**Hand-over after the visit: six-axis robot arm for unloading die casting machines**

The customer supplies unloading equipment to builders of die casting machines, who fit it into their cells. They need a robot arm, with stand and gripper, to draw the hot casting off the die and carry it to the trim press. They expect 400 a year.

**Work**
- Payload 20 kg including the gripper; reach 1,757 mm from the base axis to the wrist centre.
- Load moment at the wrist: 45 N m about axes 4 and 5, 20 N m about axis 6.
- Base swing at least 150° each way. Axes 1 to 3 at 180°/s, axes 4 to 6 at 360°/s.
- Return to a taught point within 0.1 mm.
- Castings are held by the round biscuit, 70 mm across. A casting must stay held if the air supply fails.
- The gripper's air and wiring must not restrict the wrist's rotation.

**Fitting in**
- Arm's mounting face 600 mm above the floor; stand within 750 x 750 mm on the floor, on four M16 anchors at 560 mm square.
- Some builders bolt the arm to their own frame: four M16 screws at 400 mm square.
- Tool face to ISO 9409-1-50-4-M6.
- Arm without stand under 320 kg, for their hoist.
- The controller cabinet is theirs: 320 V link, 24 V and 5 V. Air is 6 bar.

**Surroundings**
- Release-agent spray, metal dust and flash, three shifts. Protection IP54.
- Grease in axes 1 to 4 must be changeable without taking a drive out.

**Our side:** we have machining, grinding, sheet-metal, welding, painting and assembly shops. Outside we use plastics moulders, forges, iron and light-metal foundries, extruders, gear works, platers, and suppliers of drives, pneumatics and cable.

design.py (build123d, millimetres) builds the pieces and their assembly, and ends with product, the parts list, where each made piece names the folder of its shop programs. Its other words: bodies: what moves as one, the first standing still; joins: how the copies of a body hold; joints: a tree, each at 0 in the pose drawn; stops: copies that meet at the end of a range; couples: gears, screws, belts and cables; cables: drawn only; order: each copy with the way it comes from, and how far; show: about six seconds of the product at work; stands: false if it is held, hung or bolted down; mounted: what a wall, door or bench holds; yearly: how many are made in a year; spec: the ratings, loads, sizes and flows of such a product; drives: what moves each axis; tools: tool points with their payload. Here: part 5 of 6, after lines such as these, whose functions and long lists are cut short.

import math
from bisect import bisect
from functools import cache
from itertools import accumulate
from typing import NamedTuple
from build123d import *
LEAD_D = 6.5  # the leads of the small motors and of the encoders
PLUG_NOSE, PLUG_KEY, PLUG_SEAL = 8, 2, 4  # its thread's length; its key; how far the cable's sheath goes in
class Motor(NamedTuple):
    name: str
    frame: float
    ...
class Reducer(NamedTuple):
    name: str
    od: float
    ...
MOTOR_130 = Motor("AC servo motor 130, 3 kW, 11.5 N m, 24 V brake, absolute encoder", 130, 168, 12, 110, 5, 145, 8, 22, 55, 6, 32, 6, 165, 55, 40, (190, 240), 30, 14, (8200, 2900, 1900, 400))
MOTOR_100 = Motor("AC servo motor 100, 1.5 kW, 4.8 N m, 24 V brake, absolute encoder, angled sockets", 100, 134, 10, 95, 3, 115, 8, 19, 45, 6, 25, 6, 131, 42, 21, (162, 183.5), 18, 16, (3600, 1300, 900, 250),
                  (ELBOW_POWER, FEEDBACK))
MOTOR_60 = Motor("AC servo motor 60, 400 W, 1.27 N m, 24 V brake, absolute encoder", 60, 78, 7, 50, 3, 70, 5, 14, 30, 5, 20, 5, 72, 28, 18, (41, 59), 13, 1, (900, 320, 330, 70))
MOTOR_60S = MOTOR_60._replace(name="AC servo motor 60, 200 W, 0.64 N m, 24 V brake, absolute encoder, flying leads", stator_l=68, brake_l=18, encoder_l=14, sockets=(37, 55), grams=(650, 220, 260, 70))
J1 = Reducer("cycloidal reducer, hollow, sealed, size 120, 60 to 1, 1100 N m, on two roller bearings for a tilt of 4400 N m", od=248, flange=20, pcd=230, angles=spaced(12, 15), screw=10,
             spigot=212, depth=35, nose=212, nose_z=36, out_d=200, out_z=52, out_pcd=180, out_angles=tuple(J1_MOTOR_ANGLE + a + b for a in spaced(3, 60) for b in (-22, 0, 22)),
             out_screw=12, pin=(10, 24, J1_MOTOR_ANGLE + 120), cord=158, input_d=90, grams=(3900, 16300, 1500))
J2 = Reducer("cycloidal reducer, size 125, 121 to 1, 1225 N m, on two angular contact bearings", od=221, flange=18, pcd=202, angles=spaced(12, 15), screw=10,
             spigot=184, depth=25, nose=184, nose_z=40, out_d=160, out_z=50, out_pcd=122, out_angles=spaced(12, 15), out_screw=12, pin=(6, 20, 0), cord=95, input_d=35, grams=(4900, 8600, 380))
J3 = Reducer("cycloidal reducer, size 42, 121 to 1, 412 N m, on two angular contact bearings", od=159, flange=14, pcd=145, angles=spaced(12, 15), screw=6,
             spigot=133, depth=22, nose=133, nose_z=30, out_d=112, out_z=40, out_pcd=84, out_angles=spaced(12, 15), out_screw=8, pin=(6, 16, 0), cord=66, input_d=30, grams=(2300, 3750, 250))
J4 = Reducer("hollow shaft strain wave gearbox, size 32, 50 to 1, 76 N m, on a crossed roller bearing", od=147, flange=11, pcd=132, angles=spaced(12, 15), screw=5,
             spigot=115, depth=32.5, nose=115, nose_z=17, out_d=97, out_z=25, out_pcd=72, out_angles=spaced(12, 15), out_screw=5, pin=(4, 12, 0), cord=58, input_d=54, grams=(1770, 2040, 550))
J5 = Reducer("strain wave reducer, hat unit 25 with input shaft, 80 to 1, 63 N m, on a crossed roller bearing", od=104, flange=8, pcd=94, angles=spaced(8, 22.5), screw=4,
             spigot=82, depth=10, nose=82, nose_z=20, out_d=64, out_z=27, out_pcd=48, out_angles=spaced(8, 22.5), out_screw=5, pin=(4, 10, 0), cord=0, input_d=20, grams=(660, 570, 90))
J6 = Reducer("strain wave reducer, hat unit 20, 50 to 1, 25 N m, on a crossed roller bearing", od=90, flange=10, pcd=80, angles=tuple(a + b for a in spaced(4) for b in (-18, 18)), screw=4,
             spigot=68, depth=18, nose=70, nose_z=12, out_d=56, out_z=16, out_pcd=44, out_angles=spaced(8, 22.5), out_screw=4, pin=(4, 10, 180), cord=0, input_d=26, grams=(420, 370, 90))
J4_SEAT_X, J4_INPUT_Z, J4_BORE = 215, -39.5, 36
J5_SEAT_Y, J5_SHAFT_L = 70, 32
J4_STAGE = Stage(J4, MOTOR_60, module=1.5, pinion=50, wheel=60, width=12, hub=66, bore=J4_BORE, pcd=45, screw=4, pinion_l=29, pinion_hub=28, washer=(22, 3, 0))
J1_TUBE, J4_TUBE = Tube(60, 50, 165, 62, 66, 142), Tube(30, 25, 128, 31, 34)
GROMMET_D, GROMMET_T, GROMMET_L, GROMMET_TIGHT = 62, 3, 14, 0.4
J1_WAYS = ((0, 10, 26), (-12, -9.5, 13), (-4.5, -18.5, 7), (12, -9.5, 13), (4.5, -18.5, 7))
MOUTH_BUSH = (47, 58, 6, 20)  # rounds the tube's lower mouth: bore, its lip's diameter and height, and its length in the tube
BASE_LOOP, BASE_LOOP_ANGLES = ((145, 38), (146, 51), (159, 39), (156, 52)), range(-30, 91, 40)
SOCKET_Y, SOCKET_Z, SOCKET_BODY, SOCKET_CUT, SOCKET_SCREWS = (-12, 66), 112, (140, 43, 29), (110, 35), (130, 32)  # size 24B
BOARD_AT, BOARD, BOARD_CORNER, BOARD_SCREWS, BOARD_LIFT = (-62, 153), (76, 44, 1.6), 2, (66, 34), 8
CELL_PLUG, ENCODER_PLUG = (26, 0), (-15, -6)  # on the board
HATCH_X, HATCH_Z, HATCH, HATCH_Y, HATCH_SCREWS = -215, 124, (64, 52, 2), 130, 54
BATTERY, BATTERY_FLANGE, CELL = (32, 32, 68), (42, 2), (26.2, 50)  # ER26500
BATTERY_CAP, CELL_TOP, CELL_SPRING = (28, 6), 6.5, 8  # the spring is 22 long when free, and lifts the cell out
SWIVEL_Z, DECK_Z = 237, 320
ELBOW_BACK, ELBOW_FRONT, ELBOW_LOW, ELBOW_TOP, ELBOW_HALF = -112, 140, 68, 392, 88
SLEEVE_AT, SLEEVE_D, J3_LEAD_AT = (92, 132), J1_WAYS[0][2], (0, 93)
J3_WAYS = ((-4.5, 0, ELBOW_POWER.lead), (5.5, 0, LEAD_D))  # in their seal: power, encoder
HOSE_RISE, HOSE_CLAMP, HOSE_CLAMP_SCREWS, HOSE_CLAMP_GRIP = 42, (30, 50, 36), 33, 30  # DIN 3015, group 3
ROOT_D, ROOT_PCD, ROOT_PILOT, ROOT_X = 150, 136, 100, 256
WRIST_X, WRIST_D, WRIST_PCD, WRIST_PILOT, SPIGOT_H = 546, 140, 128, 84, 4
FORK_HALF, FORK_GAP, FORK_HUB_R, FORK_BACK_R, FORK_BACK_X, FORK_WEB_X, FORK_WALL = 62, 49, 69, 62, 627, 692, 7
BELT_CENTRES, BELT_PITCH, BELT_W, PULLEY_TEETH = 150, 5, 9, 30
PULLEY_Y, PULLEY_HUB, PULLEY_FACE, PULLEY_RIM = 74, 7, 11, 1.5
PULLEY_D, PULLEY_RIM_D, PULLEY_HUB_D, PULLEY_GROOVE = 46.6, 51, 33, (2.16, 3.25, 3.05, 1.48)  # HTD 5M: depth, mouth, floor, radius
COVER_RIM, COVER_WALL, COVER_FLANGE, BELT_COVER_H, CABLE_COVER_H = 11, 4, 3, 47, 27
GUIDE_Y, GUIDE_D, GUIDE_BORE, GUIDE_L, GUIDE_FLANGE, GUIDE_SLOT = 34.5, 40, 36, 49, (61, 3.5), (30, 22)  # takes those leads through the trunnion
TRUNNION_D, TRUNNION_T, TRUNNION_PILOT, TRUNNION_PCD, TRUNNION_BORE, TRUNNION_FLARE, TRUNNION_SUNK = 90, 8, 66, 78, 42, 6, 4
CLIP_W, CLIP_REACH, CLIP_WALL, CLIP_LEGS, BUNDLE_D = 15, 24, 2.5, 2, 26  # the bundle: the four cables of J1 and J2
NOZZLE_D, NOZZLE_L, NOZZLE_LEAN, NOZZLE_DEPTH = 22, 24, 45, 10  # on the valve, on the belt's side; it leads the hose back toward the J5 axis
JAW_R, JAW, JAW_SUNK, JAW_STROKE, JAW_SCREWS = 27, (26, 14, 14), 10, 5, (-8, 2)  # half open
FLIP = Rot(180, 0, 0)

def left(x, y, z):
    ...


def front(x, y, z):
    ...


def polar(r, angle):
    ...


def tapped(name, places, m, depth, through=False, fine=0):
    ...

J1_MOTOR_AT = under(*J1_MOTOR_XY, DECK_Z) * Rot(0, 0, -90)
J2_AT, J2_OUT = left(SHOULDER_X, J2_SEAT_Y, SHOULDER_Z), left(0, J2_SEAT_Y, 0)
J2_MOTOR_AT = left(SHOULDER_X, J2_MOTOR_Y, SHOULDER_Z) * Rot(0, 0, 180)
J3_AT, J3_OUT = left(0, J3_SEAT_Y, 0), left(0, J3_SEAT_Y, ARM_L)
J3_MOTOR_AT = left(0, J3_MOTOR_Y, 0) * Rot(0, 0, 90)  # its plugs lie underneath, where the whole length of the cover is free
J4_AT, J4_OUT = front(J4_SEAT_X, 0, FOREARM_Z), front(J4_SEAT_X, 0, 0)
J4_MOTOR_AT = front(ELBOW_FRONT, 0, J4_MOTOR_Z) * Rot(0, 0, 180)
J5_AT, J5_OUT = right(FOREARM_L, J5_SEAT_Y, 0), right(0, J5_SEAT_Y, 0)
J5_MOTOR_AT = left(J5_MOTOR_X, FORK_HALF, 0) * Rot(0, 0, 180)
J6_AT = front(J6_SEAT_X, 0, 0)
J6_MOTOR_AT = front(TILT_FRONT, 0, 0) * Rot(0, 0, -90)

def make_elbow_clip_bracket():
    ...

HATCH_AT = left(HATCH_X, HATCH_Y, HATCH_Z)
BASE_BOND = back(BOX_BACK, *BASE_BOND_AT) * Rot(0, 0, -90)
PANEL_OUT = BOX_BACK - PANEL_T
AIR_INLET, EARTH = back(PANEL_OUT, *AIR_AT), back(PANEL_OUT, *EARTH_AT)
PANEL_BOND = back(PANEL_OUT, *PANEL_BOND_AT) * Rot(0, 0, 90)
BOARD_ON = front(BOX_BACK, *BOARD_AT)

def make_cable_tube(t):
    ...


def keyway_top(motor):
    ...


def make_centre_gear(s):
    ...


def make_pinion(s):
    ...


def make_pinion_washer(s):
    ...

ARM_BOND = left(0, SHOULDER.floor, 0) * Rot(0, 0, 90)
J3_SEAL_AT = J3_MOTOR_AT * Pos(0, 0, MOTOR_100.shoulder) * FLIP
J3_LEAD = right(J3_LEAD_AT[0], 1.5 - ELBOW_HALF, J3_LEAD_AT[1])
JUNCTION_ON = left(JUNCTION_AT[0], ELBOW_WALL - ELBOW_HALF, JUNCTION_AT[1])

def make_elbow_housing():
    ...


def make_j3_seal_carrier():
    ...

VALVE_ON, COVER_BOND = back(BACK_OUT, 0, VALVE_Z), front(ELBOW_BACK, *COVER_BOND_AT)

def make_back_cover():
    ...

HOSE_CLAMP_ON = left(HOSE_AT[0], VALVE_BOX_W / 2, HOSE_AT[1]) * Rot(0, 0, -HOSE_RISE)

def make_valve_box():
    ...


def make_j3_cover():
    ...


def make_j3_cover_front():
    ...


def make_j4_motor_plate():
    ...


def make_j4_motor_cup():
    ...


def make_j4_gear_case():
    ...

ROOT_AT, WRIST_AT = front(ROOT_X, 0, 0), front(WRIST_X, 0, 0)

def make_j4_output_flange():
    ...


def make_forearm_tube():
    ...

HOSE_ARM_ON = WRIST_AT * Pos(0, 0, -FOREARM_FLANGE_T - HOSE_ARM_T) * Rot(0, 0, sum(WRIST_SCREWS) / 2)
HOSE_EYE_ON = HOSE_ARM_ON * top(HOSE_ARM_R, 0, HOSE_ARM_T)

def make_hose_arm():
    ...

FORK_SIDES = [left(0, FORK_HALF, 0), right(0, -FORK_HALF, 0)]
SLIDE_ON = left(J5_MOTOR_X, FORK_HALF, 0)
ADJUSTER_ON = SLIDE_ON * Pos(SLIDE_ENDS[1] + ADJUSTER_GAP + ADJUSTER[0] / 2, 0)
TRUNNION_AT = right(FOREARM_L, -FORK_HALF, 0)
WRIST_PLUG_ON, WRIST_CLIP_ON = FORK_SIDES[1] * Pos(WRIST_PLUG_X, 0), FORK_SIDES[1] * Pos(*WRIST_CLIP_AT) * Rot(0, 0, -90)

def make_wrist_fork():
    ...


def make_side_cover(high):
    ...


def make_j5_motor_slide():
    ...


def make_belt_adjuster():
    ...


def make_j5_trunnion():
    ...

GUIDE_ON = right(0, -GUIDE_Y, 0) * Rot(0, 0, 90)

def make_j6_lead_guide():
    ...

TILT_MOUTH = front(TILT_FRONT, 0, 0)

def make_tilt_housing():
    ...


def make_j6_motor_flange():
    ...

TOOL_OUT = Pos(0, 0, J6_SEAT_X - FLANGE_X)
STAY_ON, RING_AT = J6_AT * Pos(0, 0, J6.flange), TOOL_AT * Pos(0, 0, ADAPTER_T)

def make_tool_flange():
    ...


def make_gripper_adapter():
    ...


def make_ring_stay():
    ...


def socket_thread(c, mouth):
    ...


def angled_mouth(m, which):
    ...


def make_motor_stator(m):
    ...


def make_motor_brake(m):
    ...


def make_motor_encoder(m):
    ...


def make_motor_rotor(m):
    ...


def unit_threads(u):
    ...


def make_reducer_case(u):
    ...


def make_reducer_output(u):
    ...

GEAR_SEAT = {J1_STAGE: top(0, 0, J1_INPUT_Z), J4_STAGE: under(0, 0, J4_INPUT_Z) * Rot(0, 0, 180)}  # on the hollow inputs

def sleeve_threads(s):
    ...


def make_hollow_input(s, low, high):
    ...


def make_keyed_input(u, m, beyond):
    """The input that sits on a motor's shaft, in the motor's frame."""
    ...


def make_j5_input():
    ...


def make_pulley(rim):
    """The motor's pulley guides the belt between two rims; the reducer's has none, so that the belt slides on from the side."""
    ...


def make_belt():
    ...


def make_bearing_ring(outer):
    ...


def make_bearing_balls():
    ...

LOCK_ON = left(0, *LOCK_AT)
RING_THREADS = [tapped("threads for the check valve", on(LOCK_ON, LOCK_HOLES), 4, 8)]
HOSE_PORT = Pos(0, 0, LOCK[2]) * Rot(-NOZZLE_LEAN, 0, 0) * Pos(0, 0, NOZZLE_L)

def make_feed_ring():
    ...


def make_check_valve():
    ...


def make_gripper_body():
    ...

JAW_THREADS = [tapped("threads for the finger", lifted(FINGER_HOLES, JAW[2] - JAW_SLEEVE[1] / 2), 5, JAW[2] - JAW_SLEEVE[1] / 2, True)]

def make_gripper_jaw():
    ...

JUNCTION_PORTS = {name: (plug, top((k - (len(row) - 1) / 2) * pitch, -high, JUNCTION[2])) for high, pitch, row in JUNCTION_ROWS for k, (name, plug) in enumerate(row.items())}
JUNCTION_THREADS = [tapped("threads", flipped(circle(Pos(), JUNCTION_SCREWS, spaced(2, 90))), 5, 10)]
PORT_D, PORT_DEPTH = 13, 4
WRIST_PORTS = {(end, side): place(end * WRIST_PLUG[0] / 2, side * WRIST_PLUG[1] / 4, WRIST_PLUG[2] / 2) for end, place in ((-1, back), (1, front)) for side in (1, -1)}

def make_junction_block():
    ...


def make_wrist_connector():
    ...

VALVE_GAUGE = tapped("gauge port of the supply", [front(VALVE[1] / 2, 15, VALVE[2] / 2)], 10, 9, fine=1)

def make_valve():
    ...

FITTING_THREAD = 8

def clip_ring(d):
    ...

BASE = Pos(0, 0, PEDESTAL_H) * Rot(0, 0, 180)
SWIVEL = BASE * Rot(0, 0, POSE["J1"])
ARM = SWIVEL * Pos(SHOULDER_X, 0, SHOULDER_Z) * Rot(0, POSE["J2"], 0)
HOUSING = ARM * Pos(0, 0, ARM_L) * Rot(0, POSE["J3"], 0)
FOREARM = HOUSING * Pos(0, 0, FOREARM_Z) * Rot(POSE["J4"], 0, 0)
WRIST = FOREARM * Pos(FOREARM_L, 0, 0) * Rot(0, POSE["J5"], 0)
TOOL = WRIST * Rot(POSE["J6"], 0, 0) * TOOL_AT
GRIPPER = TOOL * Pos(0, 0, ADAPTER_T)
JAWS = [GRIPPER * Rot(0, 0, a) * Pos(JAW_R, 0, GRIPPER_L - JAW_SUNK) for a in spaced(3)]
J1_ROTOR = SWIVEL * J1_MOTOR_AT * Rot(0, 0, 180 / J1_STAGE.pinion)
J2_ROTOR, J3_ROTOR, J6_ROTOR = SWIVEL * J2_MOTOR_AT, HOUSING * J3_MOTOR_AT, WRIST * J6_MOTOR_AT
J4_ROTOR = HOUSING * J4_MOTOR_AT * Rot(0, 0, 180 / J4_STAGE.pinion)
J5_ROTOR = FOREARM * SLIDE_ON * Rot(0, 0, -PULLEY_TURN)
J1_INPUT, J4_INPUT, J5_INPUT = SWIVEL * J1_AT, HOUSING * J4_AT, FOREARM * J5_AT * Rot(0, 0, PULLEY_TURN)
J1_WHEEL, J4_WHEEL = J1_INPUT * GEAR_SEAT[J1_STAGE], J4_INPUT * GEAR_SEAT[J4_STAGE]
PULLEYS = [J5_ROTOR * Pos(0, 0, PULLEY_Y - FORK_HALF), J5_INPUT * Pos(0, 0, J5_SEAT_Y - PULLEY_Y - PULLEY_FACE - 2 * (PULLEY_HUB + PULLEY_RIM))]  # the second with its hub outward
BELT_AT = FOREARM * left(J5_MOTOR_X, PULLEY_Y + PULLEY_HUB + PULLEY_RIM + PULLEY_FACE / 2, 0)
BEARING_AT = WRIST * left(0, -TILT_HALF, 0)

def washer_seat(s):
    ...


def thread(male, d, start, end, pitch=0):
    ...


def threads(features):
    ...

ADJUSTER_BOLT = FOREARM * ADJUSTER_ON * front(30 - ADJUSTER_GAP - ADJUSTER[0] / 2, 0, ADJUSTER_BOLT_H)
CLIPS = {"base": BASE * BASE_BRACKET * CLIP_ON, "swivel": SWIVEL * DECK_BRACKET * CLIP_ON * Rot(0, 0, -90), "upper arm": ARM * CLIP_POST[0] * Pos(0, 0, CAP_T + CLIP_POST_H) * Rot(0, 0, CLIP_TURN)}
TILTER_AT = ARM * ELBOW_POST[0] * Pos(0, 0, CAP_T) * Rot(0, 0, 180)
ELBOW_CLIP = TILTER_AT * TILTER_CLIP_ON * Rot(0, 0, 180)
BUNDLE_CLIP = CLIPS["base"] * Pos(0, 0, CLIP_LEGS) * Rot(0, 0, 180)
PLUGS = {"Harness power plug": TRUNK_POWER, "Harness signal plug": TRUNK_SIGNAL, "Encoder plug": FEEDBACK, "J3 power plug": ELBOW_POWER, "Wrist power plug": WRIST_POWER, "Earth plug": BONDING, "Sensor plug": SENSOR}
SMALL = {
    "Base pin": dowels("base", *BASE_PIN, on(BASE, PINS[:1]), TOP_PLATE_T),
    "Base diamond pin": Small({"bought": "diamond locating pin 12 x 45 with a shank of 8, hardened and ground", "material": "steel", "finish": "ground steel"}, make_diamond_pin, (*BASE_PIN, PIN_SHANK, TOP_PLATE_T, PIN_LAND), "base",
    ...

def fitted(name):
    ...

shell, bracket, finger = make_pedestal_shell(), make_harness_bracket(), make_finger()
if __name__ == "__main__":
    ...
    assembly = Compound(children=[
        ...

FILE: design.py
        *fitted("J2 shaft screw seal"),  # J2 shaft screw seal
        *fitted("J2 motor seal"),  # J2 motor seal
        *fitted("J2 stop buffer"),  # J2 stop buffer
        *fitted("J2 stop screw"),  # J2 stop screw
        *fitted("Clip post"),  # Clip post
        *fitted("Arm earth lug"),  # Arm earth lug
        *fitted("Arm earth washer"),  # Arm earth washer
        *fitted("Arm earth screw"),  # Arm earth screw
        *fitted("Shoulder clip"),  # Shoulder clip
        *fitted("Shoulder clip screw"),  # Shoulder clip screw
        TILTER_AT * make_elbow_clip_bracket(),  # Elbow clip bracket-1
        *fitted("Elbow bracket screw"),  # Elbow bracket screw
        *fitted("Elbow clip"),  # Elbow clip
        *fitted("Elbow clip screw"),  # Elbow clip screw
        *fitted("Cap screw"),  # Cap screw
        HOUSING * J3_AT * make_reducer_case(J3),  # J3 reducer case-1

        ARM * J3_OUT * make_reducer_output(J3),  # J3 reducer output-1
        J3_ROTOR * make_keyed_input(J3, MOTOR_100, 20),  # J3 reducer input-1
        HOUSING * J3_MOTOR_AT * make_motor_stator(MOTOR_100),  # J3 motor stator-1
        HOUSING * J3_MOTOR_AT * make_motor_brake(MOTOR_100),  # J3 motor brake-1
        HOUSING * J3_MOTOR_AT * make_motor_encoder(MOTOR_100),  # J3 motor encoder-1
        J3_ROTOR * make_motor_rotor(MOTOR_100),  # J3 motor rotor-1
        HOUSING * make_elbow_housing(),  # Elbow housing-1
        HOUSING * J3_SEAL_AT * make_j3_seal_carrier(),  # J3 seal carrier-1
        HOUSING * make_back_cover(),  # Back cover-1
        HOUSING * make_valve_box(),  # Valve box-1
        HOUSING * make_j3_cover(),  # J3 motor cover-1
        HOUSING * make_j3_cover_front(),  # J3 cover front-1
        HOUSING * JUNCTION_ON * make_junction_block(),  # Junction block-1
        HOUSING * VALVE_ON * make_valve(),  # Gripper valve-1
        *fitted("J3 case screw"),  # J3 case screw
        *fitted("J3 output screw"),  # J3 output screw
        *fitted("J3 output dowel"),  # J3 output dowel
        *fitted("J3 case O-ring"),  # J3 case O-ring
        *fitted("J3 output O-ring"),  # J3 output O-ring
        *fitted("J3 motor screw"),  # J3 motor screw
        *fitted("J3 key"),  # J3 key
        *fitted("J3 shaft screw"),  # J3 shaft screw
        *fitted("J3 lip seal"),  # J3 lip seal
        *fitted("J3 grease plug ring"),  # J3 grease plug ring
        *fitted("J3 grease plug"),  # J3 grease plug
        *fitted("J3 grease outlet ring"),  # J3 grease outlet ring
        *fitted("J3 grease outlet"),  # J3 grease outlet
        *fitted("J3 shaft screw seal"),  # J3 shaft screw seal
        *fitted("J3 motor seal"),  # J3 motor seal
        *fitted("J3 stop buffer"),  # J3 stop buffer
        *fitted("J3 stop screw"),  # J3 stop screw
        *fitted("J3 cover screw"),  # J3 cover screw
        *fitted("J3 lead bush"),  # J3 lead bush
        *fitted("Harness gland"),  # Harness gland
        *fitted("Junction washer"),  # Junction washer
        *fitted("Junction screw"),  # Junction screw
        *fitted("Harness power plug"),  # Harness power plug
        *fitted("Harness signal plug"),  # Harness signal plug
        *fitted("J3 power plug"),  # J3 power plug
        *fitted("Wrist power plug"),  # Wrist power plug
        *fitted("Encoder plug"),  # Encoder plug
        *fitted("Earth plug"),  # Earth plug
        *fitted("Sensor plug"),  # Sensor plug
        *fitted("Valve screw"),  # Valve screw
        *fitted("Pressure switch"),  # Pressure switch
        *fitted("Valve lead gland"),  # Valve lead gland
        *fitted("Cover earth lug"),  # Cover earth lug
        *fitted("Cover earth washer"),  # Cover earth washer
        *fitted("Cover earth screw"),  # Cover earth screw
        *fitted("Back cover screw"),  # Back cover screw
        *fitted("Valve box post"),  # Valve box post
        *fitted("Valve box screw"),  # Valve box screw
        *fitted("Hose clamp"),  # Hose clamp
        *fitted("Hose clamp screw"),  # Hose clamp screw
        *fitted("Hose clamp nut"),  # Hose clamp nut
        *fitted("Switch lead gland"),  # Switch lead gland
        *fitted("Switch gland nut"),  # Switch gland nut
        *fitted("Air outlet"),  # Air outlet
        *fitted("Air outlet nut"),  # Air outlet nut
        HOUSING * J4_AT * make_reducer_case(J4),  # J4 reducer case-1
        FOREARM * J4_OUT * make_reducer_output(J4),  # J4 reducer output-1
        J4_INPUT * make_hollow_input(J4_STAGE, J4_INPUT_Z, J4.nose_z),  # J4 reducer input-1
        HOUSING * J4_MOTOR_AT * make_motor_stator(MOTOR_60),  # J4 motor stator-1
        HOUSING * J4_MOTOR_AT * make_motor_brake(MOTOR_60),  # J4 motor brake-1
        HOUSING * J4_MOTOR_AT * make_motor_encoder(MOTOR_60),  # J4 motor encoder-1
        J4_ROTOR * make_motor_rotor(MOTOR_60),  # J4 motor rotor-1
        J4_WHEEL * make_centre_gear(J4_STAGE),  # J4 centre gear-1
        J4_ROTOR * Pos(0, 0, J4_STAGE.motor.shoulder) * make_pinion(J4_STAGE),  # J4 pinion-1
        J4_ROTOR * washer_seat(J4_STAGE) * make_pinion_washer(J4_STAGE),  # J4 pinion washer-1
        HOUSING * make_j4_motor_plate(),  # J4 motor plate-1
        HOUSING * make_j4_gear_case(),  # J4 gear case-1
        HOUSING * J4_MOTOR_AT * make_j4_motor_cup(),  # J4 motor cup-1
        FOREARM * ROOT_AT * make_j4_output_flange(),  # J4 output flange-1
        FOREARM * ROOT_AT * Pos(0, 0, SPIGOT_H) * make_cable_tube(J4_TUBE),  # J4 cable tube-1
        FOREARM * make_forearm_tube(),  # Forearm tube-1
        FOREARM * make_wrist_fork(),  # Wrist fork-1
        FOREARM * HOSE_ARM_ON * make_hose_arm(),  # Hose arm-1
        *fitted("J4 case screw"),  # J4 case screw
        *fitted("J4 output screw"),  # J4 output screw
        *fitted("J4 output dowel"),  # J4 output dowel
        *fitted("J4 case O-ring"),  # J4 case O-ring
        *fitted("J4 output O-ring"),  # J4 output O-ring
        *fitted("J4 motor screw"),  # J4 motor screw
        *fitted("J4 key"),  # J4 key
        *fitted("J4 shaft screw"),  # J4 shaft screw
        *fitted("Motor cup O-ring"),  # Motor cup O-ring
        *fitted("Motor cup screw"),  # Motor cup screw
        *fitted("J4 gear screw"),  # J4 gear screw
        *fitted("J4 lip seal"),  # J4 lip seal
        *fitted("J4 motor seal"),  # J4 motor seal
        *fitted("J4 grease inlet ring"),  # J4 grease inlet ring
        *fitted("J4 grease inlet"),  # J4 grease inlet
        *fitted("J4 grease outlet ring"),  # J4 grease outlet ring
        *fitted("J4 grease outlet"),  # J4 grease outlet
        *fitted("Gear case dowel"),  # Gear case dowel
        *fitted("Gear case diamond pin"),  # Gear case diamond pin
        *fitted("Gear case screw"),  # Gear case screw
        *fitted("Root dowel"),  # Root dowel
        *fitted("Root screw"),  # Root screw
        *fitted("Wrist dowel"),  # Wrist dowel
        *fitted("Wrist screw"),  # Wrist screw
        *fitted("Hose arm screw"),  # Hose arm screw
        *fitted("Hose eye"),  # Hose eye
        *fitted("Hose eye nut"),  # Hose eye nut
        FOREARM * J5_AT * make_reducer_case(J5),  # J5 reducer case-1
        WRIST * J5_OUT * make_reducer_output(J5),  # J5 reducer output-1
        J5_INPUT * make_j5_input(),  # J5 reducer input-1
        FOREARM * J5_MOTOR_AT * make_motor_stator(MOTOR_60),  # J5 motor stator-1
        FOREARM * J5_MOTOR_AT * make_motor_brake(MOTOR_60),  # J5 motor brake-1
        FOREARM * J5_MOTOR_AT * make_motor_encoder(MOTOR_60),  # J5 motor encoder-1
        J5_ROTOR * make_motor_rotor(MOTOR_60),  # J5 motor rotor-1
        FOREARM * SLIDE_ON * make_j5_motor_slide(),  # J5 motor slide-1
        FOREARM * ADJUSTER_ON * make_belt_adjuster(),  # Belt adjuster-1
        PULLEYS[0] * make_pulley(PULLEY_RIM),  # Motor pulley-1
        PULLEYS[1] * make_pulley(0),  # Input pulley-1
        BELT_AT * make_belt(),  # Timing belt-1
        FOREARM * TRUNNION_AT * make_j5_trunnion(),  # J5 trunnion-1
        BEARING_AT * make_bearing_ring(True),  # Bearing outer ring-1
        BEARING_AT * make_bearing_balls(),  # Bearing balls-1
        BEARING_AT * make_bearing_ring(False),  # Bearing inner ring-1
        FOREARM * FORK_SIDES[0] * make_side_cover(BELT_COVER_H),  # Belt cover-1
        FOREARM * FORK_SIDES[1] * make_side_cover(CABLE_COVER_H),  # Cable cover-1
        WRIST * make_tilt_housing(),  # Tilt housing-1
        WRIST * GUIDE_ON * make_j6_lead_guide(),  # J6 lead guide-1
        FOREARM * WRIST_PLUG_ON * make_wrist_connector(),  # Wrist connector-1
        *fitted("J5 case screw"),  # J5 case screw
        *fitted("J5 output screw"),  # J5 output screw
        *fitted("J5 output dowel"),  # J5 output dowel
        *fitted("J5 motor screw"),  # J5 motor screw
        *fitted("J5 key"),  # J5 key
        *fitted("J5 input key"),  # J5 input key
        *fitted("J5 rotor set screw"),  # J5 rotor set screw
        *fitted("J5 input set screw"),  # J5 input set screw
        *fitted("Slide stud"),  # Slide stud
        *fitted("Slide washer"),  # Slide washer
        *fitted("Slide nut"),  # Slide nut
        *fitted("Adjuster screw"),  # Adjuster screw
        *fitted("Adjuster bolt"),  # Adjuster bolt
        *fitted("Adjuster lock nut"),  # Adjuster lock nut
        *fitted("Trunnion screw"),  # Trunnion screw
        *fitted("Wrist connector screw"),  # Wrist connector screw
        *fitted("Wrist clip"),  # Wrist clip
        *fitted("Wrist clip screw"),  # Wrist clip screw
        *fitted("Side cover screw"),  # Side cover screw
        WRIST * J6_AT * make_reducer_case(J6),  # J6 reducer case-1
        TOOL * TOOL_OUT * make_reducer_output(J6),  # J6 reducer output-1
        J6_ROTOR * make_keyed_input(J6, MOTOR_60S, 0),  # J6 reducer input-1
        WRIST * J6_MOTOR_AT * make_motor_stator(MOTOR_60S),  # J6 motor stator-1
        WRIST * J6_MOTOR_AT * make_motor_brake(MOTOR_60S),  # J6 motor brake-1
        WRIST * J6_MOTOR_AT * make_motor_encoder(MOTOR_60S),  # J6 motor encoder-1
        J6_ROTOR * make_motor_rotor(MOTOR_60S),  # J6 motor rotor-1
        WRIST * TILT_MOUTH * make_j6_motor_flange(),  # J6 motor flange-1
        TOOL * make_tool_flange(),  # Tool flange-1
        TOOL * make_gripper_adapter(),  # Gripper adapter-1
        GRIPPER * make_gripper_body(),  # Gripper body-1
        WRIST * RING_AT * make_feed_ring(),  # Gripper feed ring-1
        WRIST * RING_AT * LOCK_ON * make_check_valve(),  # Check valve-1
        WRIST * STAY_ON * make_ring_stay(),  # Ring stay-1
        *[jaw * make_gripper_jaw() for jaw in JAWS],  # Gripper jaw
        *[jaw * Pos(0, 0, JAW[2]) * finger for jaw in JAWS],  # Finger
        *fitted("J6 case screw"),  # J6 case screw
        *fitted("Ring stay screw"),  # Ring stay screw
        *fitted("Check valve screw"),  # Check valve screw
        *fitted("J6 output screw"),  # J6 output screw
        *fitted("J6 output dowel"),  # J6 output dowel
        *fitted("J6 motor screw"),  # J6 motor screw
        *fitted("J6 key"),  # J6 key
        *fitted("J6 shaft screw"),  # J6 shaft screw
        *fitted("J6 drive dowel"),  # J6 drive dowel
        *fitted("J6 drive diamond pin"),  # J6 drive diamond pin
        *fitted("J6 motor seal"),  # J6 motor seal
        *fitted("Tool dowel"),  # Tool dowel
        *fitted("Adapter screw"),  # Adapter screw
        *fitted("Gripper dowel"),  # Gripper dowel
        *fitted("Gripper screw"),  # Gripper screw
        *fitted("Finger 1 sleeve"),  # Finger 1 sleeve
        *fitted("Finger 2 sleeve"),  # Finger 2 sleeve
        *fitted("Finger 3 sleeve"),  # Finger 3 sleeve
        *fitted("Finger 1 screw"),  # Finger 1 screw
        *fitted("Finger 2 screw"),  # Finger 2 screw
        *fitted("Finger 3 screw"),  # Finger 3 screw
    ])


# ======== The product

ORANGE, PALE, WHITE, GREY, BLACK = "#ea9410 paint", "#c4c8cc paint", "#eef0f4 paint", "#8e918c paint", "#141414 paint"
IRON, DUCTILE, A356, STEEL, DC01, GEAR_STEEL, ALLOY, DURAL = "cast iron", "ductile iron", "aluminium A356", "mild steel S235", "steel DC01", "case-hardening steel 16MnCr5", "alloy steel 42CrMo4", "aluminium 7075-T6"
MADE = {  # material, finish, body
    "Pedestal foot": (STEEL, GREY, "base"), "Pedestal shell": (STEEL, GREY, "base"), "Pedestal top": ("structural steel S355", GREY, "base"), "Base": (IRON, ORANGE, "base"),
    "Connector plate": (STEEL, "zinc steel", "base"), "Connector guard": (DC01, BLACK, "base"), "Battery hatch": (DC01, "#4a3c2a paint", "base"), "Battery board": ("FR4", "green plastic", "base"),
    "Swivel base": (DUCTILE, ORANGE, "swivel"), "Motor hood": (DC01, ORANGE, "swivel"), "J1 cable tube": (ALLOY, "blackened steel", "swivel"),
    "J1 centre gear": (GEAR_STEEL, "steel", "J1 input"), "J1 pinion": (GEAR_STEEL, "steel", "J1 rotor"), "J1 pinion washer": (STEEL, "blackened steel", "J1 rotor"),
    "Upper arm": (DUCTILE, ORANGE, "upper arm"), "Shoulder cap": (DC01, ORANGE, "upper arm"), "Elbow cap": (DC01, ORANGE, "upper arm"),
    "Elbow housing": (A356, ORANGE, "elbow"), "Back cover": (STEEL, ORANGE, "elbow"), "Valve box": (DC01, WHITE, "elbow"), "J3 motor cover": (DC01, ORANGE, "elbow"), "J3 cover front": (DC01, ORANGE, "elbow"),
    "J4 motor plate": ("aluminium 6061-T6", ORANGE, "elbow"), "J4 gear case": (A356, ORANGE, "elbow"), "J4 motor cup": (DURAL, "aluminium", "elbow"),
    "J4 centre gear": (GEAR_STEEL, "steel", "J4 input"), "J4 pinion": (GEAR_STEEL, "steel", "J4 rotor"), "J4 pinion washer": (STEEL, "blackened steel", "J4 rotor"),
    "J4 output flange": (DURAL, PALE, "forearm"), "J4 cable tube": (ALLOY, "blackened steel", "forearm"), "Forearm tube": (A356, PALE, "forearm"), "Wrist fork": (A356, PALE, "forearm"),
    "Belt cover": (A356, PALE, "forearm"), "Cable cover": (A356, PALE, "forearm"), "J5 motor slide": (STEEL, "zinc steel", "forearm"), "Belt adjuster": (STEEL, "zinc steel", "forearm"),
    "J5 trunnion": (DURAL, "aluminium", "forearm"), "Tilt housing": (A356, PALE, "wrist"), "J6 motor flange": (DURAL, PALE, "wrist"),
    "Tool flange": (ALLOY, "nickel", "flange"), "Gripper adapter": (DURAL, "aluminium", "flange"), "Finger": (ALLOY, "blackened steel", None), "Harness bracket": (STEEL, "zinc steel", None),
    "J3 seal carrier": ("aluminium 6061-T6", "aluminium", "elbow"), "Hose arm": (STEEL, "zinc steel", "forearm"), "J6 lead guide": ("aluminium 6061-T6", "aluminium", "wrist"),
    "Ring stay": (STEEL, "zinc steel", "wrist"), "Elbow clip bracket": (STEEL, "zinc steel", "upper arm"),
}


class Axle(NamedTuple):
    """A driven axis: its links, its place and way, its drive, the torques after the gearing in N m, and degrees a second."""
    on: str
    moves: str
    place: Location
    unit: Reducer
    motor: Motor
    rotor: Location
    ratio: float
    rated: float
    peak: float
    speed: float


AXES = {
    "J1": Axle("base", "swivel", SWIVEL, J1, MOTOR_130, J1_ROTOR, 60, 900, 2400, 206),
    "J2": Axle("swivel", "upper arm", ARM * J2_OUT, J2, MOTOR_130, J2_ROTOR, 121, 1150, 3000, 206),
    "J3": Axle("upper arm", "elbow", HOUSING * J3_AT, J3, MOTOR_100, J3_ROTOR, 121, 410, 1030, 238),
    "J4": Axle("elbow", "forearm", FOREARM * J4_OUT, J4, MOTOR_60, J4_ROTOR, 50, 57, 170, 480),
    "J5": Axle("forearm", "wrist", WRIST * left(0, J5_SEAT_Y, 0), J5, MOTOR_60, J5_ROTOR, 80, 60, 135, 412),
    "J6": Axle("wrist", "flange", TOOL, J6, MOTOR_60S, J6_ROTOR, 50, 24, 56, 705),
}
GEARED = {"J1": J1_INPUT, "J4": J4_INPUT, "J5": J5_INPUT * FLIP}  # inputs that don't sit on their motor's shaft
MOTOR_PARTS, UNIT_PARTS = ("stator", "rotor", "brake", "encoder"), ("case", "output", "input")


def holder(name):
    """The link that carries an axis's motor."""
    return AXES[name].moves if name in ("J1", "J3") else AXES[name].on


def drive_pieces(name, a):
    """Name, entry and body of the bought parts of one drive."""
    case_on, output_on = (a.moves, a.on) if name == "J3" else (a.on, a.moves)
    tapped_in = {"rotor": [thread(False, a.motor.end_screw, a.motor.shaft_l, a.motor.shaft_l - 3 * a.motor.end_screw)], "output": threads(unit_threads(a.unit)),
                 "input": threads([sleeve_threads(s) for s in GEAR_SEAT if s.unit is a.unit])}
    tapped_in |= {part: threads([socket_thread(plug, angled_mouth(a.motor, k))]) for k, (part, plug) in enumerate(zip(("brake", "encoder"), a.motor.angled))}
    bodies = {"rotor": f"{name} rotor", "case": case_on, "output": output_on, "input": f"{name} input" if name in GEARED else f"{name} rotor"}
    for kind, unit, parts in (("motor", a.motor, MOTOR_PARTS), ("reducer", a.unit, UNIT_PARTS)):
        for part, grams in zip(parts, unit.grams):
            finish = "steel" if part in ("rotor", "output", "input") else PALE if name == "J6" and part == "case" else BLACK if kind == "motor" else "blackened steel"
            entry = {"bought": unit.name, "material": "steel", "finish": finish, "grams": grams}
            yield f"{name} {kind} {part}", entry | ({"threads": tapped_in[part]} if tapped_in.get(part) else {}), bodies.get(part, holder(name))


# Air and spring close the jaws with 5000 N. At 0.4 on the teeth that holds 2000 N and 70 N m; 17 kg in J1's fastest swing ask 470 N, and 60 N m at the 128 mm off centre that J6 is rated for.
# If the supply fails or the hose bursts, the check valve keeps the air in the cylinder. The spring alone holds 560 N and 20 N m.
GRIPPER_NAME = "three-jaw gripper with double-acting air cylinder, rotary feed ring and piston switch, size 100, 5 mm a jaw, 3600 N at 6 bar and 1400 N by its closing spring"
BEARING_NAME = "thin section bearing 50 x 65 x 7, radial, 6.1 kN, sealed on both sides"  # its seals are not drawn
PULLEY = {"bought": "timing pulley HTD 5M, 30 teeth, 9 mm belt, bore 14, keyway", "material": "aluminium 6061", "finish": "aluminium", "grams": 65,
          "threads": threads([tapped("", [front(PULLEY_HUB_D / 2, 0, PULLEY_HUB / 2)], 4, PULLEY_HUB_D / 2 - keyway_top(MOTOR_60))])}
UNITS = [piece for name, axle in AXES.items() for piece in drive_pieces(name, axle)] + [
    ("Power socket", {"bought": "heavy-duty bulkhead socket 24B, modular, 6 poles 70 A, 3 poles 40 A, 12 poles 16 A, 500 V, keyed", "material": "aluminium", "finish": "grey paint", "grams": 320}, "base"),
    ("Signal socket", {"bought": "heavy-duty bulkhead socket 24B, 64 poles, 10 A 250 V, keyed", "material": "aluminium", "finish": "grey paint", "grams": 320}, "base"),
    ("Battery box", {"bought": "battery box for one C cell, with spring contacts and a lead", "material": "ABS", "finish": "black plastic", "grams": 25,
                     "threads": [thread(False, BATTERY_CAP[0], 0, -BATTERY_CAP[1], 1)]}, "base"),
    ("Battery cap", {"bought": "screw cap with contact for the battery box", "material": "ABS", "finish": "black plastic", "grams": 5, "threads": [thread(True, BATTERY_CAP[0], 0, -BATTERY_CAP[1], 1)]}, "base"),
    ("Battery cell", {"bought": "primary lithium cell ER26500, 3.6 V, 8.5 Ah", "material": "steel", "finish": "blue plastic", "grams": 52}, "base"),
    ("Junction block", {"bought": "terminal block with 14 keyed round sockets, M8 to M36, for four motors and 24 V", "material": "PA6", "finish": "black plastic", "grams": 480,
                        "threads": threads(JUNCTION_THREADS + [socket_thread(*port) for port in JUNCTION_PORTS.values()])}, "elbow"),
    ("Wrist connector", {"bought": "coupling with keyed connectors for one motor and its encoder, 8 A 400 V", "material": "PA6", "finish": "black plastic", "grams": 30}, "forearm"),
    ("Gripper valve", {"bought": "solenoid valve 5/2, IP65, 24 V 3 W, with push-in ports 8 and 6, a gauge port and silencers", "material": "aluminium", "finish": "aluminium", "grams": 170,
                       "threads": threads([VALVE_GAUGE])}, "elbow"),
    ("Motor pulley", PULLEY, "J5 rotor"), ("Input pulley", PULLEY | {"bought": "flangeless toothed pulley, 5 mm pitch, 30 teeth, 14 wide, bore 14, keyway", "grams": 60}, "J5 input"),
    ("Timing belt", {"bought": "timing belt round-tooth 5 mm, 9 wide, endless, 450 long, 90 teeth", "material": "rubber", "finish": "black rubber", "grams": 14, "flexible": True}, "forearm"),
    ("Bearing outer ring", {"bought": BEARING_NAME, "material": "bearing steel", "finish": "ground steel", "grams": 24}, "wrist"),
    ("Bearing balls", {"bought": BEARING_NAME, "material": "steel balls in a brass cage", "finish": "brass", "grams": 7}, "wrist"),
    ("Bearing inner ring", {"bought": BEARING_NAME, "material": "bearing steel", "finish": "ground steel", "grams": 21}, "forearm"),
    ("Gripper body", {"bought": GRIPPER_NAME, "material": "aluminium", "finish": PALE, "grams": 1600}, "flange"),
    ("Gripper feed ring", {"bought": GRIPPER_NAME, "material": "steel", "finish": PALE, "grams": 600, "threads": threads(RING_THREADS)}, "wrist"),
    ("Check valve", {"bought": "twin pilot-operated check valve, flange-mounted with its seals, 10 bar, with a socket for a sleeve of 16", "material": "aluminium", "finish": "black plastic", "grams": 90}, "wrist"),
    ("Gripper jaw", {"bought": GRIPPER_NAME, "material": "steel", "finish": "steel", "grams": 45, "threads": threads(JAW_THREADS)}, None),
]


def copies(*names):
    count = lambda name: len(SMALL[name].places) if name in SMALL else {"Pedestal shell": 2, "Harness bracket": 2, "Gripper jaw": 3, "Finger": 3}.get(name, 1)
    return [f"{name}-{k + 1}" for name in names for k in range(count(name))]


def bodies():
    members = [(name, body) for name, (_, _, body) in MADE.items()] + [(name, body) for name, _, body in UNITS] + [(name, small.body) for name, small in SMALL.items()]
    found = {body: [] for _, body in members if body} | {f"jaw {k}": [f"Gripper jaw-{k}", f"Finger-{k}"] for k in (1, 2, 3)}
    for name, body in members:
        if body:
            found[body] += copies(name)
    for body, bracket in zip(("base", "swivel"), copies("Harness bracket")):
        found[body].append(bracket)
    return found


def point(place):
    return [round(v, 3) for v in place.position]


def way(place, sign=1):
    return [round(sign * v, 6) for v in Plane(place).z_dir]


def hinge(name, on_body, moves, place):
    return {"name": name, "type": "hinge", "on": on_body, "moves": moves, "at": point(place), "axis": way(place)}


def put(names, place, travel):
    """A step of assembly: these pieces come in along the place's z, from above it or, with a negative travel, from below."""
    listed = [copy for name in names for copy in ([name] if name[0] == "@" or name[-1].isdigit() else copies(name))]
    return {"put": listed, "from": way(place, math.copysign(1, travel)), "travel": abs(travel)}


def first(*names):
    return {"put": copies(*names)}


def fit(*names):
    """Steps for small parts: those that come from one side go in together."""
    steps = []
    for name in names:
        small, sides = SMALL[name], {}
        for copy, place in zip(copies(name), small.places):
            sides.setdefault(tuple(way(place)), (place, []))[1].append(copy)
        steps += [put(group, place, small.travel) for place, group in sides.values()]
    return steps


def sideways(name, centre, lift):
    """Steps for parts under an overhang: each comes in from the side, then along its axis."""
    steps = []
    for copy, place in zip(copies(name), SMALL[name].places):
        along, out = Vector(way(place)), place.position - centre.position
        steps.append({"put": [copy], "path": [list(along * lift), list((out - along * out.dot(along)).normalized() * 400)]})
    return steps


def aside(name, steps, place, travel):
    return [{"group": name, "steps": steps}, put([f"@{name}"], place, travel)]


def motor(name):
    return [f"{name} motor {part}" for part in MOTOR_PARTS]


def reducer(name):
    return [f"{name} reducer {part}" for part in UNIT_PARTS]


def keyed_motor(name):
    return [first(*motor(name)), *fit(*[part for part in (f"{name} motor seal", f"{name} key") if part in SMALL])]


def bond_steps(name):
    return fit(f"{name} earth lug", f"{name} earth washer", f"{name} earth screw")


def plugged(*names):
    """Steps for grease plugs, each after its ring."""
    return fit(*[part for name in names for part in (f"{name} ring", name)])


def plug_steps():
    """Each plug comes from the back, past the tails of its neighbours, and then into its socket."""
    return [{"put": [copy], "path": [list(Vector(way(place)) * 62), list(Vector(way(J4_INPUT)) * -140)]} for name in PLUGS for copy, place in zip(copies(name), SMALL[name].places)]


def pinion_steps(name):
    rotor = AXES[name].rotor
    return [put([f"{name} pinion"], rotor, 60), put([f"{name} pinion washer"], rotor, 15), *fit(f"{name} shaft screw")]


def bracket_steps(copy, name, place, *more):
    return [*aside(f"{name} bracket", [{"put": [f"Harness bracket-{copy}"]}, *fit(f"{name} clip", *more, f"{name} clip screw")], place, 40), *fit(f"{name} bracket screw")]


def axial_drive(name, case_at):
    """J2 and J3: the reducer from the arm's side, the motor from the other."""
    return [*fit(f"{name} lip seal"), *plugged(f"{name} grease plug"), *fit(f"{name} case O-ring"), put(reducer(name), case_at, 100), *fit(f"{name} case screw"),
            *aside(f"{name} motor", keyed_motor(name), case_at, -100), *fit(f"{name} motor screw", f"{name} shaft screw seal", f"{name} shaft screw"),
            *fit(f"{name} stop buffer", f"{name} stop screw", f"{name} output O-ring")]


ORDER = [
    first("Pedestal foot"), put(["Pedestal shell-1"], BASE, 20), put(["Pedestal shell-2"], BASE, 600), put(["Pedestal top"], BASE, 20), *fit("Base pin", "Base diamond pin"),
    *aside("column", [first("Base"), *aside("J1 gearing", [first(*reducer("J1")), put(["J1 case O-ring"], BASE, -J1.depth - 5), *fit("J1 drain O-ring")], BASE, 90), *fit("J1 case screw"), put(["J1 centre gear"], BASE, 20),
                      *fit("J1 gear screw", "J1 output O-ring", "J1 stop buffer", "J1 stop screw"), *aside("swivel", [first("Swivel base"), put(["J1 output dowel"], BASE, -24)], BASE, 60),
                      *fit("J1 output screw")], BASE, 40),
    *sideways("Base washer", BASE, 15), *sideways("Base screw", BASE, 50), *aside("J1 tube", [first("J1 cable tube"), *fit("J1 tube O-ring", "J1 tube bush")], BASE, 185),
    *plugged("J1 grease inlet", "J1 grease outlet", "J1 vent plug"), *fit("J1 motor O-ring"),
    *aside("J1 drive", keyed_motor("J1") + pinion_steps("J1"), BASE, 160), *fit("J1 motor screw"),
    *axial_drive("J2", SWIVEL * J2_AT), *aside("arm", [first("Upper arm"), *fit("J2 output dowel", "J3 output dowel")], SWIVEL * J2_AT, 60), *fit("J2 output screw"),
    *aside("elbow", [first("Elbow housing"), put(["J3 seal carrier"], HOUSING * J3_AT, 85), *axial_drive("J3", HOUSING * J3_AT), *fit("Harness gland", "J3 lead bush")], HOUSING * J3_AT, -60), *fit("J3 output screw"),
    *plugged("J2 grease outlet", "J3 grease outlet"), *bond_steps("Arm"), put(["Shoulder cap", "Elbow cap"], ARM * J2_OUT, 65),
    *fit("Cap screw", "Clip post", "Shoulder clip", "Shoulder clip screw"),
    *aside("elbow clip", [first("Elbow clip bracket"), *fit("Elbow clip", "Elbow clip screw")], TILTER_AT, 60), *fit("Elbow bracket screw", "Gear case dowel", "Gear case diamond pin"),
    *aside("J4 plate", [first("J4 motor plate"), *fit("Motor cup O-ring")], J4_ROTOR, 30),
    *aside("J4 gearing", [first("J4 gear case"), *fit("J4 case O-ring"), put(reducer("J4"), J4_INPUT, 50), *fit("J4 case screw"), put(["J4 centre gear"], J4_WHEEL, 40),
                          *fit("J4 gear screw"), *plugged("J4 grease inlet", "J4 grease outlet")], J4_INPUT, 40),
    *fit("Gear case screw", "J4 output O-ring"),
    *aside("J4 output", [first("J4 output flange"), put(["J4 cable tube"], J4_INPUT, 135), *fit("Root dowel", "J4 output dowel")], J4_INPUT, 125), *fit("J4 output screw", "J4 lip seal"),
    *aside("J4 drive", [*keyed_motor("J4"), put(["J4 motor cup"], J4_ROTOR, 40), *fit("J4 motor screw"), *pinion_steps("J4")], J4_ROTOR, -320), *fit("Motor cup screw"),
    put(["Forearm tube"], J4_INPUT, 20), *sideways("Root screw", J4_INPUT, 22), *fit("Wrist dowel"), put(["Wrist fork"], J4_INPUT, 20), *sideways("Wrist screw", J4_INPUT, 22),
    *aside("hose arm", [first("Hose arm"), *fit("Hose eye", "Hose eye nut")], FOREARM * HOSE_ARM_ON * front(0, 0, 0), 30), *fit("Hose arm screw", "Slide stud"),
    *aside("adjuster", [first("Adjuster bolt"), put(["Adjuster lock nut"], ADJUSTER_BOLT, -25), put(["Belt adjuster"], ADJUSTER_BOLT, -25)], J5_ROTOR, 20), *fit("Adjuster screw"),
    put(["Tilt housing"], J4_INPUT, 150), *fit("J5 output dowel"),
    *aside("J5 gearing", [first(*reducer("J5")), *fit("J5 input key")], J5_ROTOR, 40), *fit("J5 case screw"), put(["J5 output screw"], J5_ROTOR, -250),
    put(["J6 lead guide"], J5_ROTOR, -35), put(["Bearing outer ring", "Bearing balls", "Bearing inner ring"], J5_ROTOR, -50), put(["J5 trunnion"], J5_ROTOR, -50), *fit("Trunnion screw", "J6 drive dowel", "J6 drive diamond pin"),
    *aside("J6 drive", [*keyed_motor("J6"), put(["J6 motor flange"], TOOL, 40), *fit("J6 motor screw"), put(reducer("J6"), TOOL, 35), *fit("J6 shaft screw")], TOOL, 110),
    *fit("J6 case screw"), put(["Ring stay"], TOOL, 10), *fit("Ring stay screw"), *aside("tool flange", [first("Tool flange"), *fit("J6 output dowel")], TOOL, 15), *fit("J6 output screw"),
    *aside("J5 drive", [*keyed_motor("J5"), put(["J5 motor slide"], J5_ROTOR, 40), *fit("J5 motor screw")], J5_ROTOR, 130), *fit("Slide washer", "Slide nut"),
    # The belt is laid round the loose motor pulley and goes on with it, the slide run in; the slide's nuts are tightened once the bolt has set the tension.
    put(["Input pulley"], J5_ROTOR, 30), *fit("J5 input set screw"),
    *aside("belt", [first("Motor pulley"), {"put": ["Timing belt-1"], "path": [list(Vector(way(J4_INPUT)) * -BELT_CENTRES / 2), list(Vector(way(J5_ROTOR)) * 25)]}], J5_ROTOR, 30), *fit("J5 rotor set screw"),
    put(["Wrist connector"], J5_ROTOR, -10), *fit("Wrist connector screw", "Wrist clip", "Wrist clip screw"), put(["Belt cover"], J5_ROTOR, 50), put(["Cable cover"], J5_ROTOR, -30), *fit("Side cover screw"),
    *fit("J1 tube grommet"), *bracket_steps(2, "Deck", BASE), put(["Motor hood"], BASE, 220), *fit("Hood screw"),
    {"put": ["Junction block-1"], "path": [list(Vector(way(HOUSING * JUNCTION_ON)) * 40), list(Vector(way(J4_INPUT)) * -140)]}, *fit("Junction washer", "Junction screw"), *plug_steps(),
    *aside("J3 cover", [first("J3 motor cover"), put(["J3 cover front"], J4_INPUT, 10)], J3_ROTOR, -200), *fit("J3 cover screw"),
    *aside("back cover", [first("Back cover"), *fit("Valve lead gland"), *bond_steps("Cover"), *aside("valve", [first("Gripper valve"), *fit("Pressure switch")], J4_INPUT, -10), *fit("Valve screw")], J4_INPUT, -55),
    *fit("Back cover screw", "Valve box post"),
    *aside("valve box", [first("Valve box"), *fit("Hose clamp", "Hose clamp screw", "Hose clamp nut", "Switch lead gland", "Switch gland nut", "Air outlet", "Air outlet nut")], J4_INPUT, -85), *fit("Valve box screw"),
    *aside("connector plate", [first("Connector plate"), put(["Power socket", "Signal socket"], BASE * EARTH, 25), *fit("Socket screw", "Air inlet"),
                               put(["Earth washer-1"], BASE * EARTH, 10), *fit("Earth lug"), put(["Earth washer-2"], BASE * EARTH, 10), *fit("Earth spring washer", "Earth screw", "Earth lock nut", "Board spacer"),
                               put(["Battery board"], BASE * BOARD_ON, 10), *fit("Board screw"), *bracket_steps(1, "Base", BASE * BOARD_ON, "Bundle clip")], BASE * EARTH, 170),
    *bond_steps("Plate"), *bond_steps("Base"), put(["Connector guard"], BASE * EARTH, 50), *fit("Connector plate screw"), put(["Battery box"], BASE * HATCH_AT, 80), put(["Battery cell"], BASE * HATCH_AT, 70),
    put(["Battery cap"], BASE * HATCH_AT, 15), put(["Battery hatch"], BASE * HATCH_AT, 12), *fit("Hatch screw"),
    *aside("adapter", [first("Gripper adapter"), put(["Tool dowel"], TOOL, -12), *fit("Gripper dowel")], TOOL, 15), *fit("Adapter screw"),
    put(["Gripper body", "Gripper feed ring", "Gripper jaw"], TOOL, 40), *fit("Gripper screw"), put(["Check valve"], WRIST * RING_AT * LOCK_ON, 10), *fit("Check valve screw"),
    *fit("Finger 1 sleeve", "Finger 2 sleeve", "Finger 3 sleeve"), put(["Finger"], TOOL, 10), *fit("Finger 1 screw", "Finger 2 screw", "Finger 3 screw"),
]


# ======== The harness

FRAMES = {"base": BASE, "swivel": SWIVEL, "upper arm": ARM, "elbow": HOUSING, "forearm": FOREARM, "wrist": WRIST, "flange": GRIPPER}
X, Y, Z = Vector(1, 0, 0), Vector(0, 1, 0), Vector(0, 0, 1)


def leg(body, *points, frame=None):
    """Points of a cable on one body, each (x, y, z) or (x, y, z, heading)."""
    frame = frame or FRAMES[body]
    return [(body, (frame * Pos(*p[:3])).position, (frame * Pos(p[3])).position - frame.position if p[3:] else None) for p in points]


def cable(d, finish, *legs):
    points = [p for one in legs for p in one]
    headings = [heading or (points[k + 1][1] - at).normalized() + (at - points[k - 1][1]).normalized() for k, (_, at, heading) in enumerate(points)]
    return {"d": d, "finish": finish, "through": [[body, [round(v, 1) for v in at], [round(v, 3) for v in heading.normalized()]] for (body, at, _), heading in zip(points, headings)]}


def base_loop(which, way_in, way_out):
    """From the clip on the connector plate round the base's hollow, and up the tube."""
    r, z = BASE_LOOP[which - 1]
    return leg("base", *way_in, *[(*polar(r, a), z, Vector(polar(1, a + 90))) for a in BASE_LOOP_ANGLES], *way_out) + j1_tube(which)

def j1_tube(which):
    """Up through the tube and through its grommet, which grips."""
    x, y, _ = J1_WAYS[which]
    return leg("base", (x, y, DECK_Z - J1_TUBE.length - MOUTH_BUSH[2], Z), frame=SWIVEL) + leg("swivel", (x, y, DECK_Z - GROMMET_L, Z), (x, y, DECK_Z + 10, Z))


def j4_tube(y, z):
    start = ROOT_X + SPIGOT_H - J4_TUBE.length - 5
    return leg("elbow", (80, y, z, X), (start, y, z, X), frame=FOREARM) + leg("forearm", (ROOT_X + 20, y, z, X), (WRIST_X - 10, y, z, X))


def into_motor(body, m, at, which):
    if m.angled:
        return leg(body, (0, 0, m.angled[which].long - PLUG_SEAL, -Z), frame=FRAMES[body] * at * angled_mouth(m, which))
    return leg(body, (m.frame / 2 + m.socket_h - 2, 0, -m.sockets[which], -X), frame=FRAMES[body] * at)


def through_clip(body, heading):
    return leg(body, (0, 0, 0, heading), frame=CLIPS[body] * clip_ring(SLEEVE_D))


def in_bundle(up, across):
    return leg("base", (up, 0, across, Y), frame=BUNDLE_CLIP * clip_ring(BUNDLE_D))


def from_socket(which, z):
    return (PANEL_OUT + 16, SOCKET_Y[which], z, X)


def into_board(plug):
    return leg("base", (*plug, BOARD_LIFT + BOARD[2] + 4, -Z), frame=BASE * BOARD_ON)


def at_junction(port, heading=Z):
    plug, mouth = JUNCTION_PORTS[port]
    return leg("elbow", (0, 0, plug.long - PLUG_SEAL, heading), frame=HOUSING * JUNCTION_ON * mouth)


def at_wrist_connector(end, side):
    return leg("forearm", (0, 0, -PORT_DEPTH, Z * end), frame=FOREARM * WRIST_PLUG_ON * WRIST_PORTS[end, side])


def at_lug(body, place, heading):
    return leg(body, (-18, 0, 3.6, heading), frame=FRAMES[body] * place)


def through_gland(place, way=(0, 0), high=18):
    return leg("elbow", (*way[:2], -FITTING_THREAD - 2, Z), (*way[:2], high, Z), frame=HOUSING * place)


def j5_coil(side):
    """From the clip on the fork a lead winds a turn and a quarter round the guide, like a clock spring, each in a plane of its own: that takes up all of J5's range."""
    high = FORK_HALF + TRUNNION_T - GUIDE_Y + 0.5 + LEAD_D * (1 + side / 2)
    coil = [(*polar(44 - 1.1 * k, 45 * k - 90), high) for k in range(9)]
    inside = [(x, y, high - drop) for x, y, drop in {-1: ((14, -26, 0), (16, -7, 4), (11, 1, 16)), 1: ((18, -22, 0), (20, 0, 6), (6, 13, 23))}[side]]
    return (leg("forearm", (-side * LEAD_D / 2, 0, 0, Y), frame=FOREARM * WRIST_CLIP_ON * clip_ring(2 * LEAD_D))
            + leg("forearm", *coil[:5], frame=WRIST * GUIDE_ON) + leg("wrist", *coil[5:], *inside, frame=WRIST * GUIDE_ON))


# From the clips in the base to the grommet, the sleeve and each cable are free for 1040 mm or more: J1 twists them by 165 degrees a metre at most, of the 180 that robot cable takes.
# The same slack lets the connector plate come out by 170 mm, with the harness clamped to it.
TO_SHOULDER = (through_clip("base", -Y) + leg("base", (-73, -28, 61), (16, -109, 37), (78, -123, 24), (130, -100, 17), (173, -26, 15), (169, 106, 16))
               + leg("base", (138, 150, 16), (89, 169, 15), (38, 158, 15), (-1, 120, 22), (-15, 71, 44), (-1, 19, 95))
               + j1_tube(0) + leg("swivel", (0, 11, 386, Z)) + through_clip("swivel", -Y)
               + leg("swivel", (-128, 76, 479), (-194, 89, 454), (-233, 106, 389), (-230, 147, 330), (-175, 190, 296), (-67, 205, 290), (73, 241, 276))
               + leg("upper arm", (29, 271, -170), (76, 269, -98), (72, 235, -19)) + through_clip("upper arm", Y))
SLEEVE = (TO_SHOULDER + leg("upper arm", (0, 202, 125), (10, 188, 221), (38, 186, 370), (26, 194, 470), (7, 170, 611)) + leg("upper arm", (0, 0, 0, -Y), frame=ELBOW_CLIP * clip_ring(SLEEVE_D))
          + leg("upper arm", (4, 321, 722))
          + leg("elbow", (51, 376, 46), (115, 384, 75), (165, 347, 106), (176, 281, 130), (SLEEVE_AT[0], ELBOW_HALF + 20, SLEEVE_AT[1], -Y), (SLEEVE_AT[0], ELBOW_HALF - 4, SLEEVE_AT[1], -Y)))
# The hose is held in the clamp and in the forearm's eye, so that its slack lies beside the elbow, clear of the upper arm's sweep and of the die: 1020 mm, of which J4 takes up 1000 at most.
HOSE = (leg("elbow", *[(x, 0, HOSE_CLAMP[2] / 2, X) for x in (-HOSE_CLAMP[0] / 2, HOSE_CLAMP[0] / 2)], frame=HOUSING * HOSE_CLAMP_ON)
        + leg("elbow", (-50, 111, 470), (54, 129, 432), (98, 200, 337), (126, 277, 239), (224, 310, 168), (338, 256, 184), (414, 172, 244))
        + leg("forearm", (0, 0, -FITTING_THREAD - 2, Z), (0, 0, 18, Z), frame=FOREARM * HOSE_EYE_ON))
# Its tail bows over the belt cover to the feed ring: 430 mm, of which J5 takes up 410 at most, and J6 none.
HOSE_TAIL = (leg("forearm", (603, 90, -119), (648, 155, -98), (707, 207, -57)) + leg("wrist", (47, 191, -28), (77, 135, 5))
             + leg("wrist", (0, 0, 0, -Z), (0, 0, -NOZZLE_DEPTH, -Z), frame=WRIST * RING_AT * LOCK_ON * HOSE_PORT))
POWER, SIGNAL, EARTH_LEAD, AIR = "#d86a14 rubber", "#2f7d3a rubber", "#a8c020 rubber", "black rubber"

# The cabinet is left out; the cables end at the two sockets in the base. It holds the fuses, and each drive trips on its motor's overload.
# Rails from the cabinet: 320 V link for the six drives, 60 A peak; 24 V, 5 A for brakes and valve; 5 V, 1.2 A for the encoders. Its stop circuit cuts the drives and drops the brakes.
# The power socket carries the eighteen phases; the signal socket the encoders (36 poles), the brakes (12), the valve (2) and the gripper's two switches (6).
# J1, J2: drives 1 and 2, 14 A rated, 42 A peak on 70 A contacts, brake 1 A: own power cable (4 x 2.5 + 2 x 0.75) and encoder cable, through the J1 tube.
# J3: drive 3, 8 A rated, 24 A peak on 40 A contacts, brake 0.8 A: in the sleeve to the junction block, then 4 x 1.5 + 2 x 0.5 and an encoder lead.
# J4, J5: drives 4 and 5, 2.6 A rated, 8 A peak; J6: drive 6, 1.5 A rated, 4.5 A peak; on 16 A contacts; brakes 0.3 A: in the sleeve, then 4 x 0.5 + 2 x 0.25 and an encoder lead each.
# J4 twists the four leads of J5 and J6, which lie free from the junction block to the wrist: they are PUR torsion cable with a spiral screen, sold for 360 degrees a metre each way
# The cores of J3 to J6 are thin-walled ETFE. In the sleeve they lie unsheathed, a bundle of 12, which with signal cable, air line and earth lead fills 63% of its bore of 22.
# Encoders without mains: the 3.6 V cell, through the battery board's fuse and diode and the signal socket's terminals, 0.3 mA.
# Gripper valve: output 1, 24 V, 0.13 A, in the sleeve, beside the 6 bar air line; without current it holds the jaws shut, and without air the check valve and the gripper's spring do.
# The gripper's piston switch, which tells that a casting is held: input 1, 24 V, through the hose and the sleeve.
# The pressure switch on the valve's supply: input 2, 24 V, through the sleeve. Under 5 bar it opens, and the controller stops the arm.
# The plugs are crimped on once the cables are threaded through tubes and glands.
# Earth: the lug on the connector plate; a strap to the base, which is bolted to the pedestal on bare faces; a core in each power cable, to its motor and so to that link;
# and a lead each to the upper arm and the back cover. The cover's leads have a loop, so that it can be laid aside.
# Cable ties, which are not drawn, hold the J1 and J2 cables to the sleeve above the tube, J5's leads to their motor and J6's to their guide
CABLES = [
    cable(SLEEVE_D, "#b9b7b4 rubber", leg("base", from_socket(0, 76)), SLEEVE),
    cable(12, POWER, leg("base", from_socket(0, 76)), SLEEVE, leg("elbow", (84, 59, 133), (63, 42, 137), (6, 31, 148), (-11, 15, 151)), at_junction("power", -Z)),
    cable(9, SIGNAL, leg("base", from_socket(1, 70), (-186, 24, 66)), SLEEVE, leg("elbow", (64, 41, 126), (4, 33, 132), (-46, 25, 145)), at_junction("signal", -Z)),
    cable(4, EARTH_LEAD, leg("base", from_socket(0, 76)), TO_SHOULDER, leg("upper arm", (2, 205, 108), (-25, 186, 100), (-19, 181, 56)), at_lug("upper arm", ARM_BOND, X)),
    cable(4, EARTH_LEAD, at_lug("base", BASE_BOND, -X), leg("base", (PANEL_OUT - 3, -22, 219)), at_lug("base", PANEL_BOND, X)),
    cable(4, EARTH_LEAD, at_junction("earth"), leg("elbow", (-53, 10, 178), (-27, 58, 182), (-66, 78, 217), (-103, 45, 193)), at_lug("elbow", COVER_BOND, X)),
    cable(J1_WAYS[1][2], POWER, leg("base", from_socket(0, 118)), in_bundle(6.5, 0), base_loop(1, [(-34, -59, 96), (45, -108, 61)], [(-61, 119, 26), (-80, 61, 28), (-55, 8, 62)]),
          leg("swivel", (-24, 41, 441), (-33, 24, 489)), into_motor("swivel", MOTOR_130, J1_MOTOR_AT, 0)),
    cable(J1_WAYS[2][2], SIGNAL, leg("base", from_socket(1, 84)), in_bundle(0, 9), base_loop(2, [(-38, -40, 92), (42, -79, 71)], [(-57, 84, 23), (-68, 10, 40), (-39, -12, 93)]),
          leg("swivel", (-8, -6, 440), (-28, 10, 525)), into_motor("swivel", MOTOR_130, J1_MOTOR_AT, 1)),
    cable(J1_WAYS[3][2], POWER, leg("base", from_socket(0, 102)), in_bundle(-6.5, 0), base_loop(3, [(-49, -36, 78), (51, -124, 49)], [(-61, 130, 40), (-72, 59, 50), (-21, -3, 88)]),
          leg("swivel", (24, -27, 388), (57, -80, 423), (112, -136, 423)), into_motor("swivel", MOTOR_130, J2_MOTOR_AT, 0)),
    cable(J1_WAYS[4][2], SIGNAL, leg("base", from_socket(1, 94)), in_bundle(0, -9), base_loop(4, [(-45, -64, 93), (41, -123, 73)], [(-58, 105, 34), (-77, 61, 39), (-50, -15, 88)]),
          leg("swivel", (32, -25, 368), (72, -75, 386), (108, -172, 412)), into_motor("swivel", MOTOR_130, J2_MOTOR_AT, 1)),
    cable(4, "red rubber", leg("base", (HATCH_X, HATCH_Y - BATTERY[2], HATCH_Z, -Y), (-215, 10, 131), (-222, -38, 130)), into_board(CELL_PLUG)),
    cable(LEAD_D, SIGNAL, leg("base", from_socket(1, 156), (-216, 36, 160), (-218, -42, 166)), into_board(ENCODER_PLUG)),
    cable(J3_WAYS[0][2], POWER, at_junction("J3 power"), leg("elbow", (12, 28, 175), (40, 17, 130), (21, -25, 99)), through_gland(J3_LEAD, J3_WAYS[0], 2),
          leg("elbow", (-31, -132, 70), (-60, -108, 28), (-59, -12, 21), (-53, 5, -43)), into_motor("elbow", MOTOR_100, J3_MOTOR_AT, 0)),
    cable(LEAD_D, SIGNAL, at_junction("J3 encoder"), leg("elbow", (-33, 13, 166), (-11, 1, 130), (9, -35, 111)), through_gland(J3_LEAD, J3_WAYS[1], 2),
          leg("elbow", (25, -120, 76), (56, -96, 39), (64, -64, -5), (44, -51, -52)), into_motor("elbow", MOTOR_100, J3_MOTOR_AT, 1)),
    cable(LEAD_D, POWER, at_junction("J4 power"), leg("elbow", (-69, 33, 249), (-12, 26, 312), (59, 10, 338)), into_motor("elbow", MOTOR_60, J4_MOTOR_AT, 0)),
    cable(LEAD_D, SIGNAL, at_junction("J4 encoder"), leg("elbow", (-57, 15, 282), (-6, 12, 320), (55, 4, 334)), into_motor("elbow", MOTOR_60, J4_MOTOR_AT, 1)),
    cable(LEAD_D, POWER, at_junction("J5 power"), leg("elbow", (-15, 14, 216), (32, 8, 202)), j4_tube(4.5, 4.5), leg("forearm", (585, 18, 1)), into_motor("forearm", MOTOR_60, J5_MOTOR_AT, 0)),
    cable(LEAD_D, SIGNAL, at_junction("J5 encoder"), leg("elbow", (-16, 13, 237), (29, 13, 212)), j4_tube(4.5, -4.5), into_motor("forearm", MOTOR_60, J5_MOTOR_AT, 1)),
